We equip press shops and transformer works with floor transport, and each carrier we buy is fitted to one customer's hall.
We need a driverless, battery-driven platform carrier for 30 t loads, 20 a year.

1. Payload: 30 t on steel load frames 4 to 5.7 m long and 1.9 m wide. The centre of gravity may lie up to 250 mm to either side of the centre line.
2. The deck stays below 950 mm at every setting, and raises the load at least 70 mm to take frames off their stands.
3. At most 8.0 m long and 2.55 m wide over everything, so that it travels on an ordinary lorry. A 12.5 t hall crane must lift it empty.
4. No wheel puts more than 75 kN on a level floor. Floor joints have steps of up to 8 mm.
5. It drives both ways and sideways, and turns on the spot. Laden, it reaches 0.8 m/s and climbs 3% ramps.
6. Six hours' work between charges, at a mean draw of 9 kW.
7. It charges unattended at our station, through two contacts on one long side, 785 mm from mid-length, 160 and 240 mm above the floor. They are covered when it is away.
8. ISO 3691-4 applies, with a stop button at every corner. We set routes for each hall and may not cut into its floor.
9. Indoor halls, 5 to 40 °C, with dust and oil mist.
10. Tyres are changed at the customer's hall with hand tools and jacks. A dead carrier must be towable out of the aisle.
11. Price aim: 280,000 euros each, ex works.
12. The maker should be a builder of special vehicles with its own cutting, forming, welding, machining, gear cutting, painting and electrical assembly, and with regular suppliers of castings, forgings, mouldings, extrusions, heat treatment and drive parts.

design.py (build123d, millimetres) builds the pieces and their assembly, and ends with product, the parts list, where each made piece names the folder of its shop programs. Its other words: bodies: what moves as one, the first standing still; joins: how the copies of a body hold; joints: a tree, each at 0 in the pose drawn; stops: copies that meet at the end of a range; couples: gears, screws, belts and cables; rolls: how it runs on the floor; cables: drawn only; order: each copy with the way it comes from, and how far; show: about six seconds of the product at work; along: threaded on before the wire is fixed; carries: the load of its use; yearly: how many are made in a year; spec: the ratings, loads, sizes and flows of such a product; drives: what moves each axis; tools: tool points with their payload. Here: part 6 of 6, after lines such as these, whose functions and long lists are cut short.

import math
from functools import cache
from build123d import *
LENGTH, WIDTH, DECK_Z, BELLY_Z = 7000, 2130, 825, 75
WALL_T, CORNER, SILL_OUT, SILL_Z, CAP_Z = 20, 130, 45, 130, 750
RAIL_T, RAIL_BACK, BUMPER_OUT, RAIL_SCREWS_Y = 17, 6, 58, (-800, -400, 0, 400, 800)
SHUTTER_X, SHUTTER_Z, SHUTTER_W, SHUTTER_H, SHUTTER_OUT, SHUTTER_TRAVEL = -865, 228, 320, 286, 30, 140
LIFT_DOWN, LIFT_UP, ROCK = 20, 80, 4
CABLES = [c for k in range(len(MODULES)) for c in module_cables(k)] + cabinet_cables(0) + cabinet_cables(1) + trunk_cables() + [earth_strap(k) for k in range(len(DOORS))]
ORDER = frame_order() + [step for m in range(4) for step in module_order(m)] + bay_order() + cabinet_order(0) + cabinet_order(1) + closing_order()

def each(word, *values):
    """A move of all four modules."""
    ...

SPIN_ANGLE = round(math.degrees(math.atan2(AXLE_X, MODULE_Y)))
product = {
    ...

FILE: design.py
    # 96 V rail, isolated from the frame and watched by the insulation monitor; with all drives and the pump it carries 457 A rated and 1060 A for 10 s.
    #   Two packs of 365 Ah, 95 mm2 each from a two-pole plug under their hatch, feed the fuse of 500 A; 185 mm2 runs to the isolator behind the front door, back to two contactors
    #   in series and on to the main distributor; the shunt lies in the return. From its fuses 70 mm2 goes to each cabinet's distributor (196 A rated, fuse 250 A), 25 mm2 to the
    #   pump (55 A, fuse 80 A) and 25 mm2 to the brake chopper, which takes a full stop's 18 kJ and 38 kW if the packs refuse them.
    #   The isolator's auxiliary contact opens the packs' interlock loop, and each pack then opens both its poles; for work on the tray both plugs are drawn as well.
    #   Between isolator and contactors branch the converter (16 A fuse, 4 mm2), so that the controls run with the drives off, and the charging plate
    #   (150 A, fuse 200 A, 50 mm2), which has a contactor in each pole.
    # Each traction driver (25 mm2, fuse 100 A) feeds one module's two wheel motors, 37 A rated and 95 A peak each. A motor has three screened single cores of 10 mm2,
    #   whose screens bond its case, and a cable for brake and encoder; all are 9 across and chain-rated for 7.5 diameters.
    # Each steering driver (6 mm2, fuse 35 A) feeds that module's two steering motors, 12 A rated and 30 A peak each, by such a cable of 4 x 2.5 mm2 and one for brake and encoder,
    #   and reads its ring encoder and stroke sensor. Every cable of a module has a plug at each end.
    # 24 V rail, converter, 40 A: a fused terminal block in each cabinet feeds computer, switch, safety controller, cooler and stop board (10 A). Each door has an earth strap.
    #   The start button enables the converter by a core of the rear supply cable; the rear safety controller holds it on, and lets go after 30 idle minutes or at 10% of charge.
    #   With flat or tripped packs or a dead converter, 24 V at the service inlet feeds the same rail: the controls start, wake the packs, open the shutter and close the charging contactors.
    #   With no supply at all, the brakes are released by their levers, and the carrier is drawn by a bar on its tow eyes.
    # Stop buttons, scanner and safety edge go to their end's safety controller, and the console's other buttons (stop, reset, mode, raise, lower) to the rear one; the two are linked.
    #   Each has an output for its end's sounder, which sounds for 2 s before every start and while the carrier moves, in another tone sideways and on the spot.
    #   Each driver reports safe speed and steering angle by the safety bus, from which the controllers watch the speed and choose the scanners' fields.
    #   On a stop the drivers ramp down at 1 m/s2, 0.75 m from 0.96 m/s with the response time. Each watches its ramp by the safety encoders, and drops torque and brakes
    #   within 0.15 s of falling behind it: 0.86 m. The field at full speed is 1.8 m, which also covers the 1.68 m of a stop by the timer alone; the safety edges serve at creep speed.
    #   After 1 s each of the controller's two outputs drops its own relay on the stop board. Each relay feeds one of the two torque-off inputs of every driver, and at the front
    #   the first contactor or the pump's enable; both lines and both break contacts are read back. A driver that loses either input drops its brakes (0.6 A each, with fast
    #   decay), which alone give 42 kN. The board also feeds the brakes and switches the lamps.
    # The front safety controller closes the second contactor 5 s after the first, when the resistor across it (4 A fuse) has charged the drivers. It runs the shutter between
    #   its end switches, closes the charging contactors only while that is open and the charger answers, and works the valve bank. It allows no travel while a cylinder
    #   reads over 13.5 MPa, 6.8 t a tyre, which 30 t reach about 300 off the centre line. It opens the link valve between the rear cylinders only while all four read
    #   under 4 MPa: empty, the carrier stands on three points; laden, on four, and the accumulators take up the floor's twist.
    # The computers find the carrier's place by matching the scanners' ranges to a map of the hall. They reach drivers and packs by CAN, and read screen, reader,
    #   remote control antenna, charger link and range sensor. The front one also feeds and reads the shunt's transducer, by a CAN lead of 5.
    # Oil: pump and tank to the valve bank, two hoses from each section to its cylinder's swivel, one to the gauge; 9.5 MPa laden, 4.6 l/min a cylinder.
    #   The 89 l/min of a floor step pass only between a cylinder and its own accumulator. The deck sinks 17 into the accumulators as it is loaded, and is levelled by the stroke sensors.
    #   Cable ties and the passages in the bought units are not drawn
    "cables": CABLES,
    "order": ORDER,
    "show": [
        {"move": {"roll": 1500}, "seconds": 1.6},
        {"move": each("steer", 90), "seconds": 1},
        {"move": each("steer", -SPIN_ANGLE, SPIN_ANGLE, SPIN_ANGLE, -SPIN_ANGLE), "seconds": 1.2},
        {"move": each("steer", 0), "seconds": 0.8},
        {"move": each("lift", -LIFT_DOWN, 0, 0, -LIFT_DOWN), "seconds": 0.4},
        {"move": each("lift", 0, -LIFT_DOWN, -LIFT_DOWN, 0), "seconds": 0.4},
        {"move": each("lift", 0), "seconds": 0.4},
        {"move": {"roll": 0}, "seconds": 1.2},
        {"move": {"shutter": SHUTTER_TRAVEL}, "seconds": 0.4},
        {"move": {"shutter": 0}, "seconds": 0.4},
    ],
    "spec": {"size": [LENGTH + 2 * (SILL_OUT + RAIL_T + BUMPER_OUT), None, DECK_Z], "grams": 9500000, "volts": 96, "watts": 9000, "run_hours": 6},
}
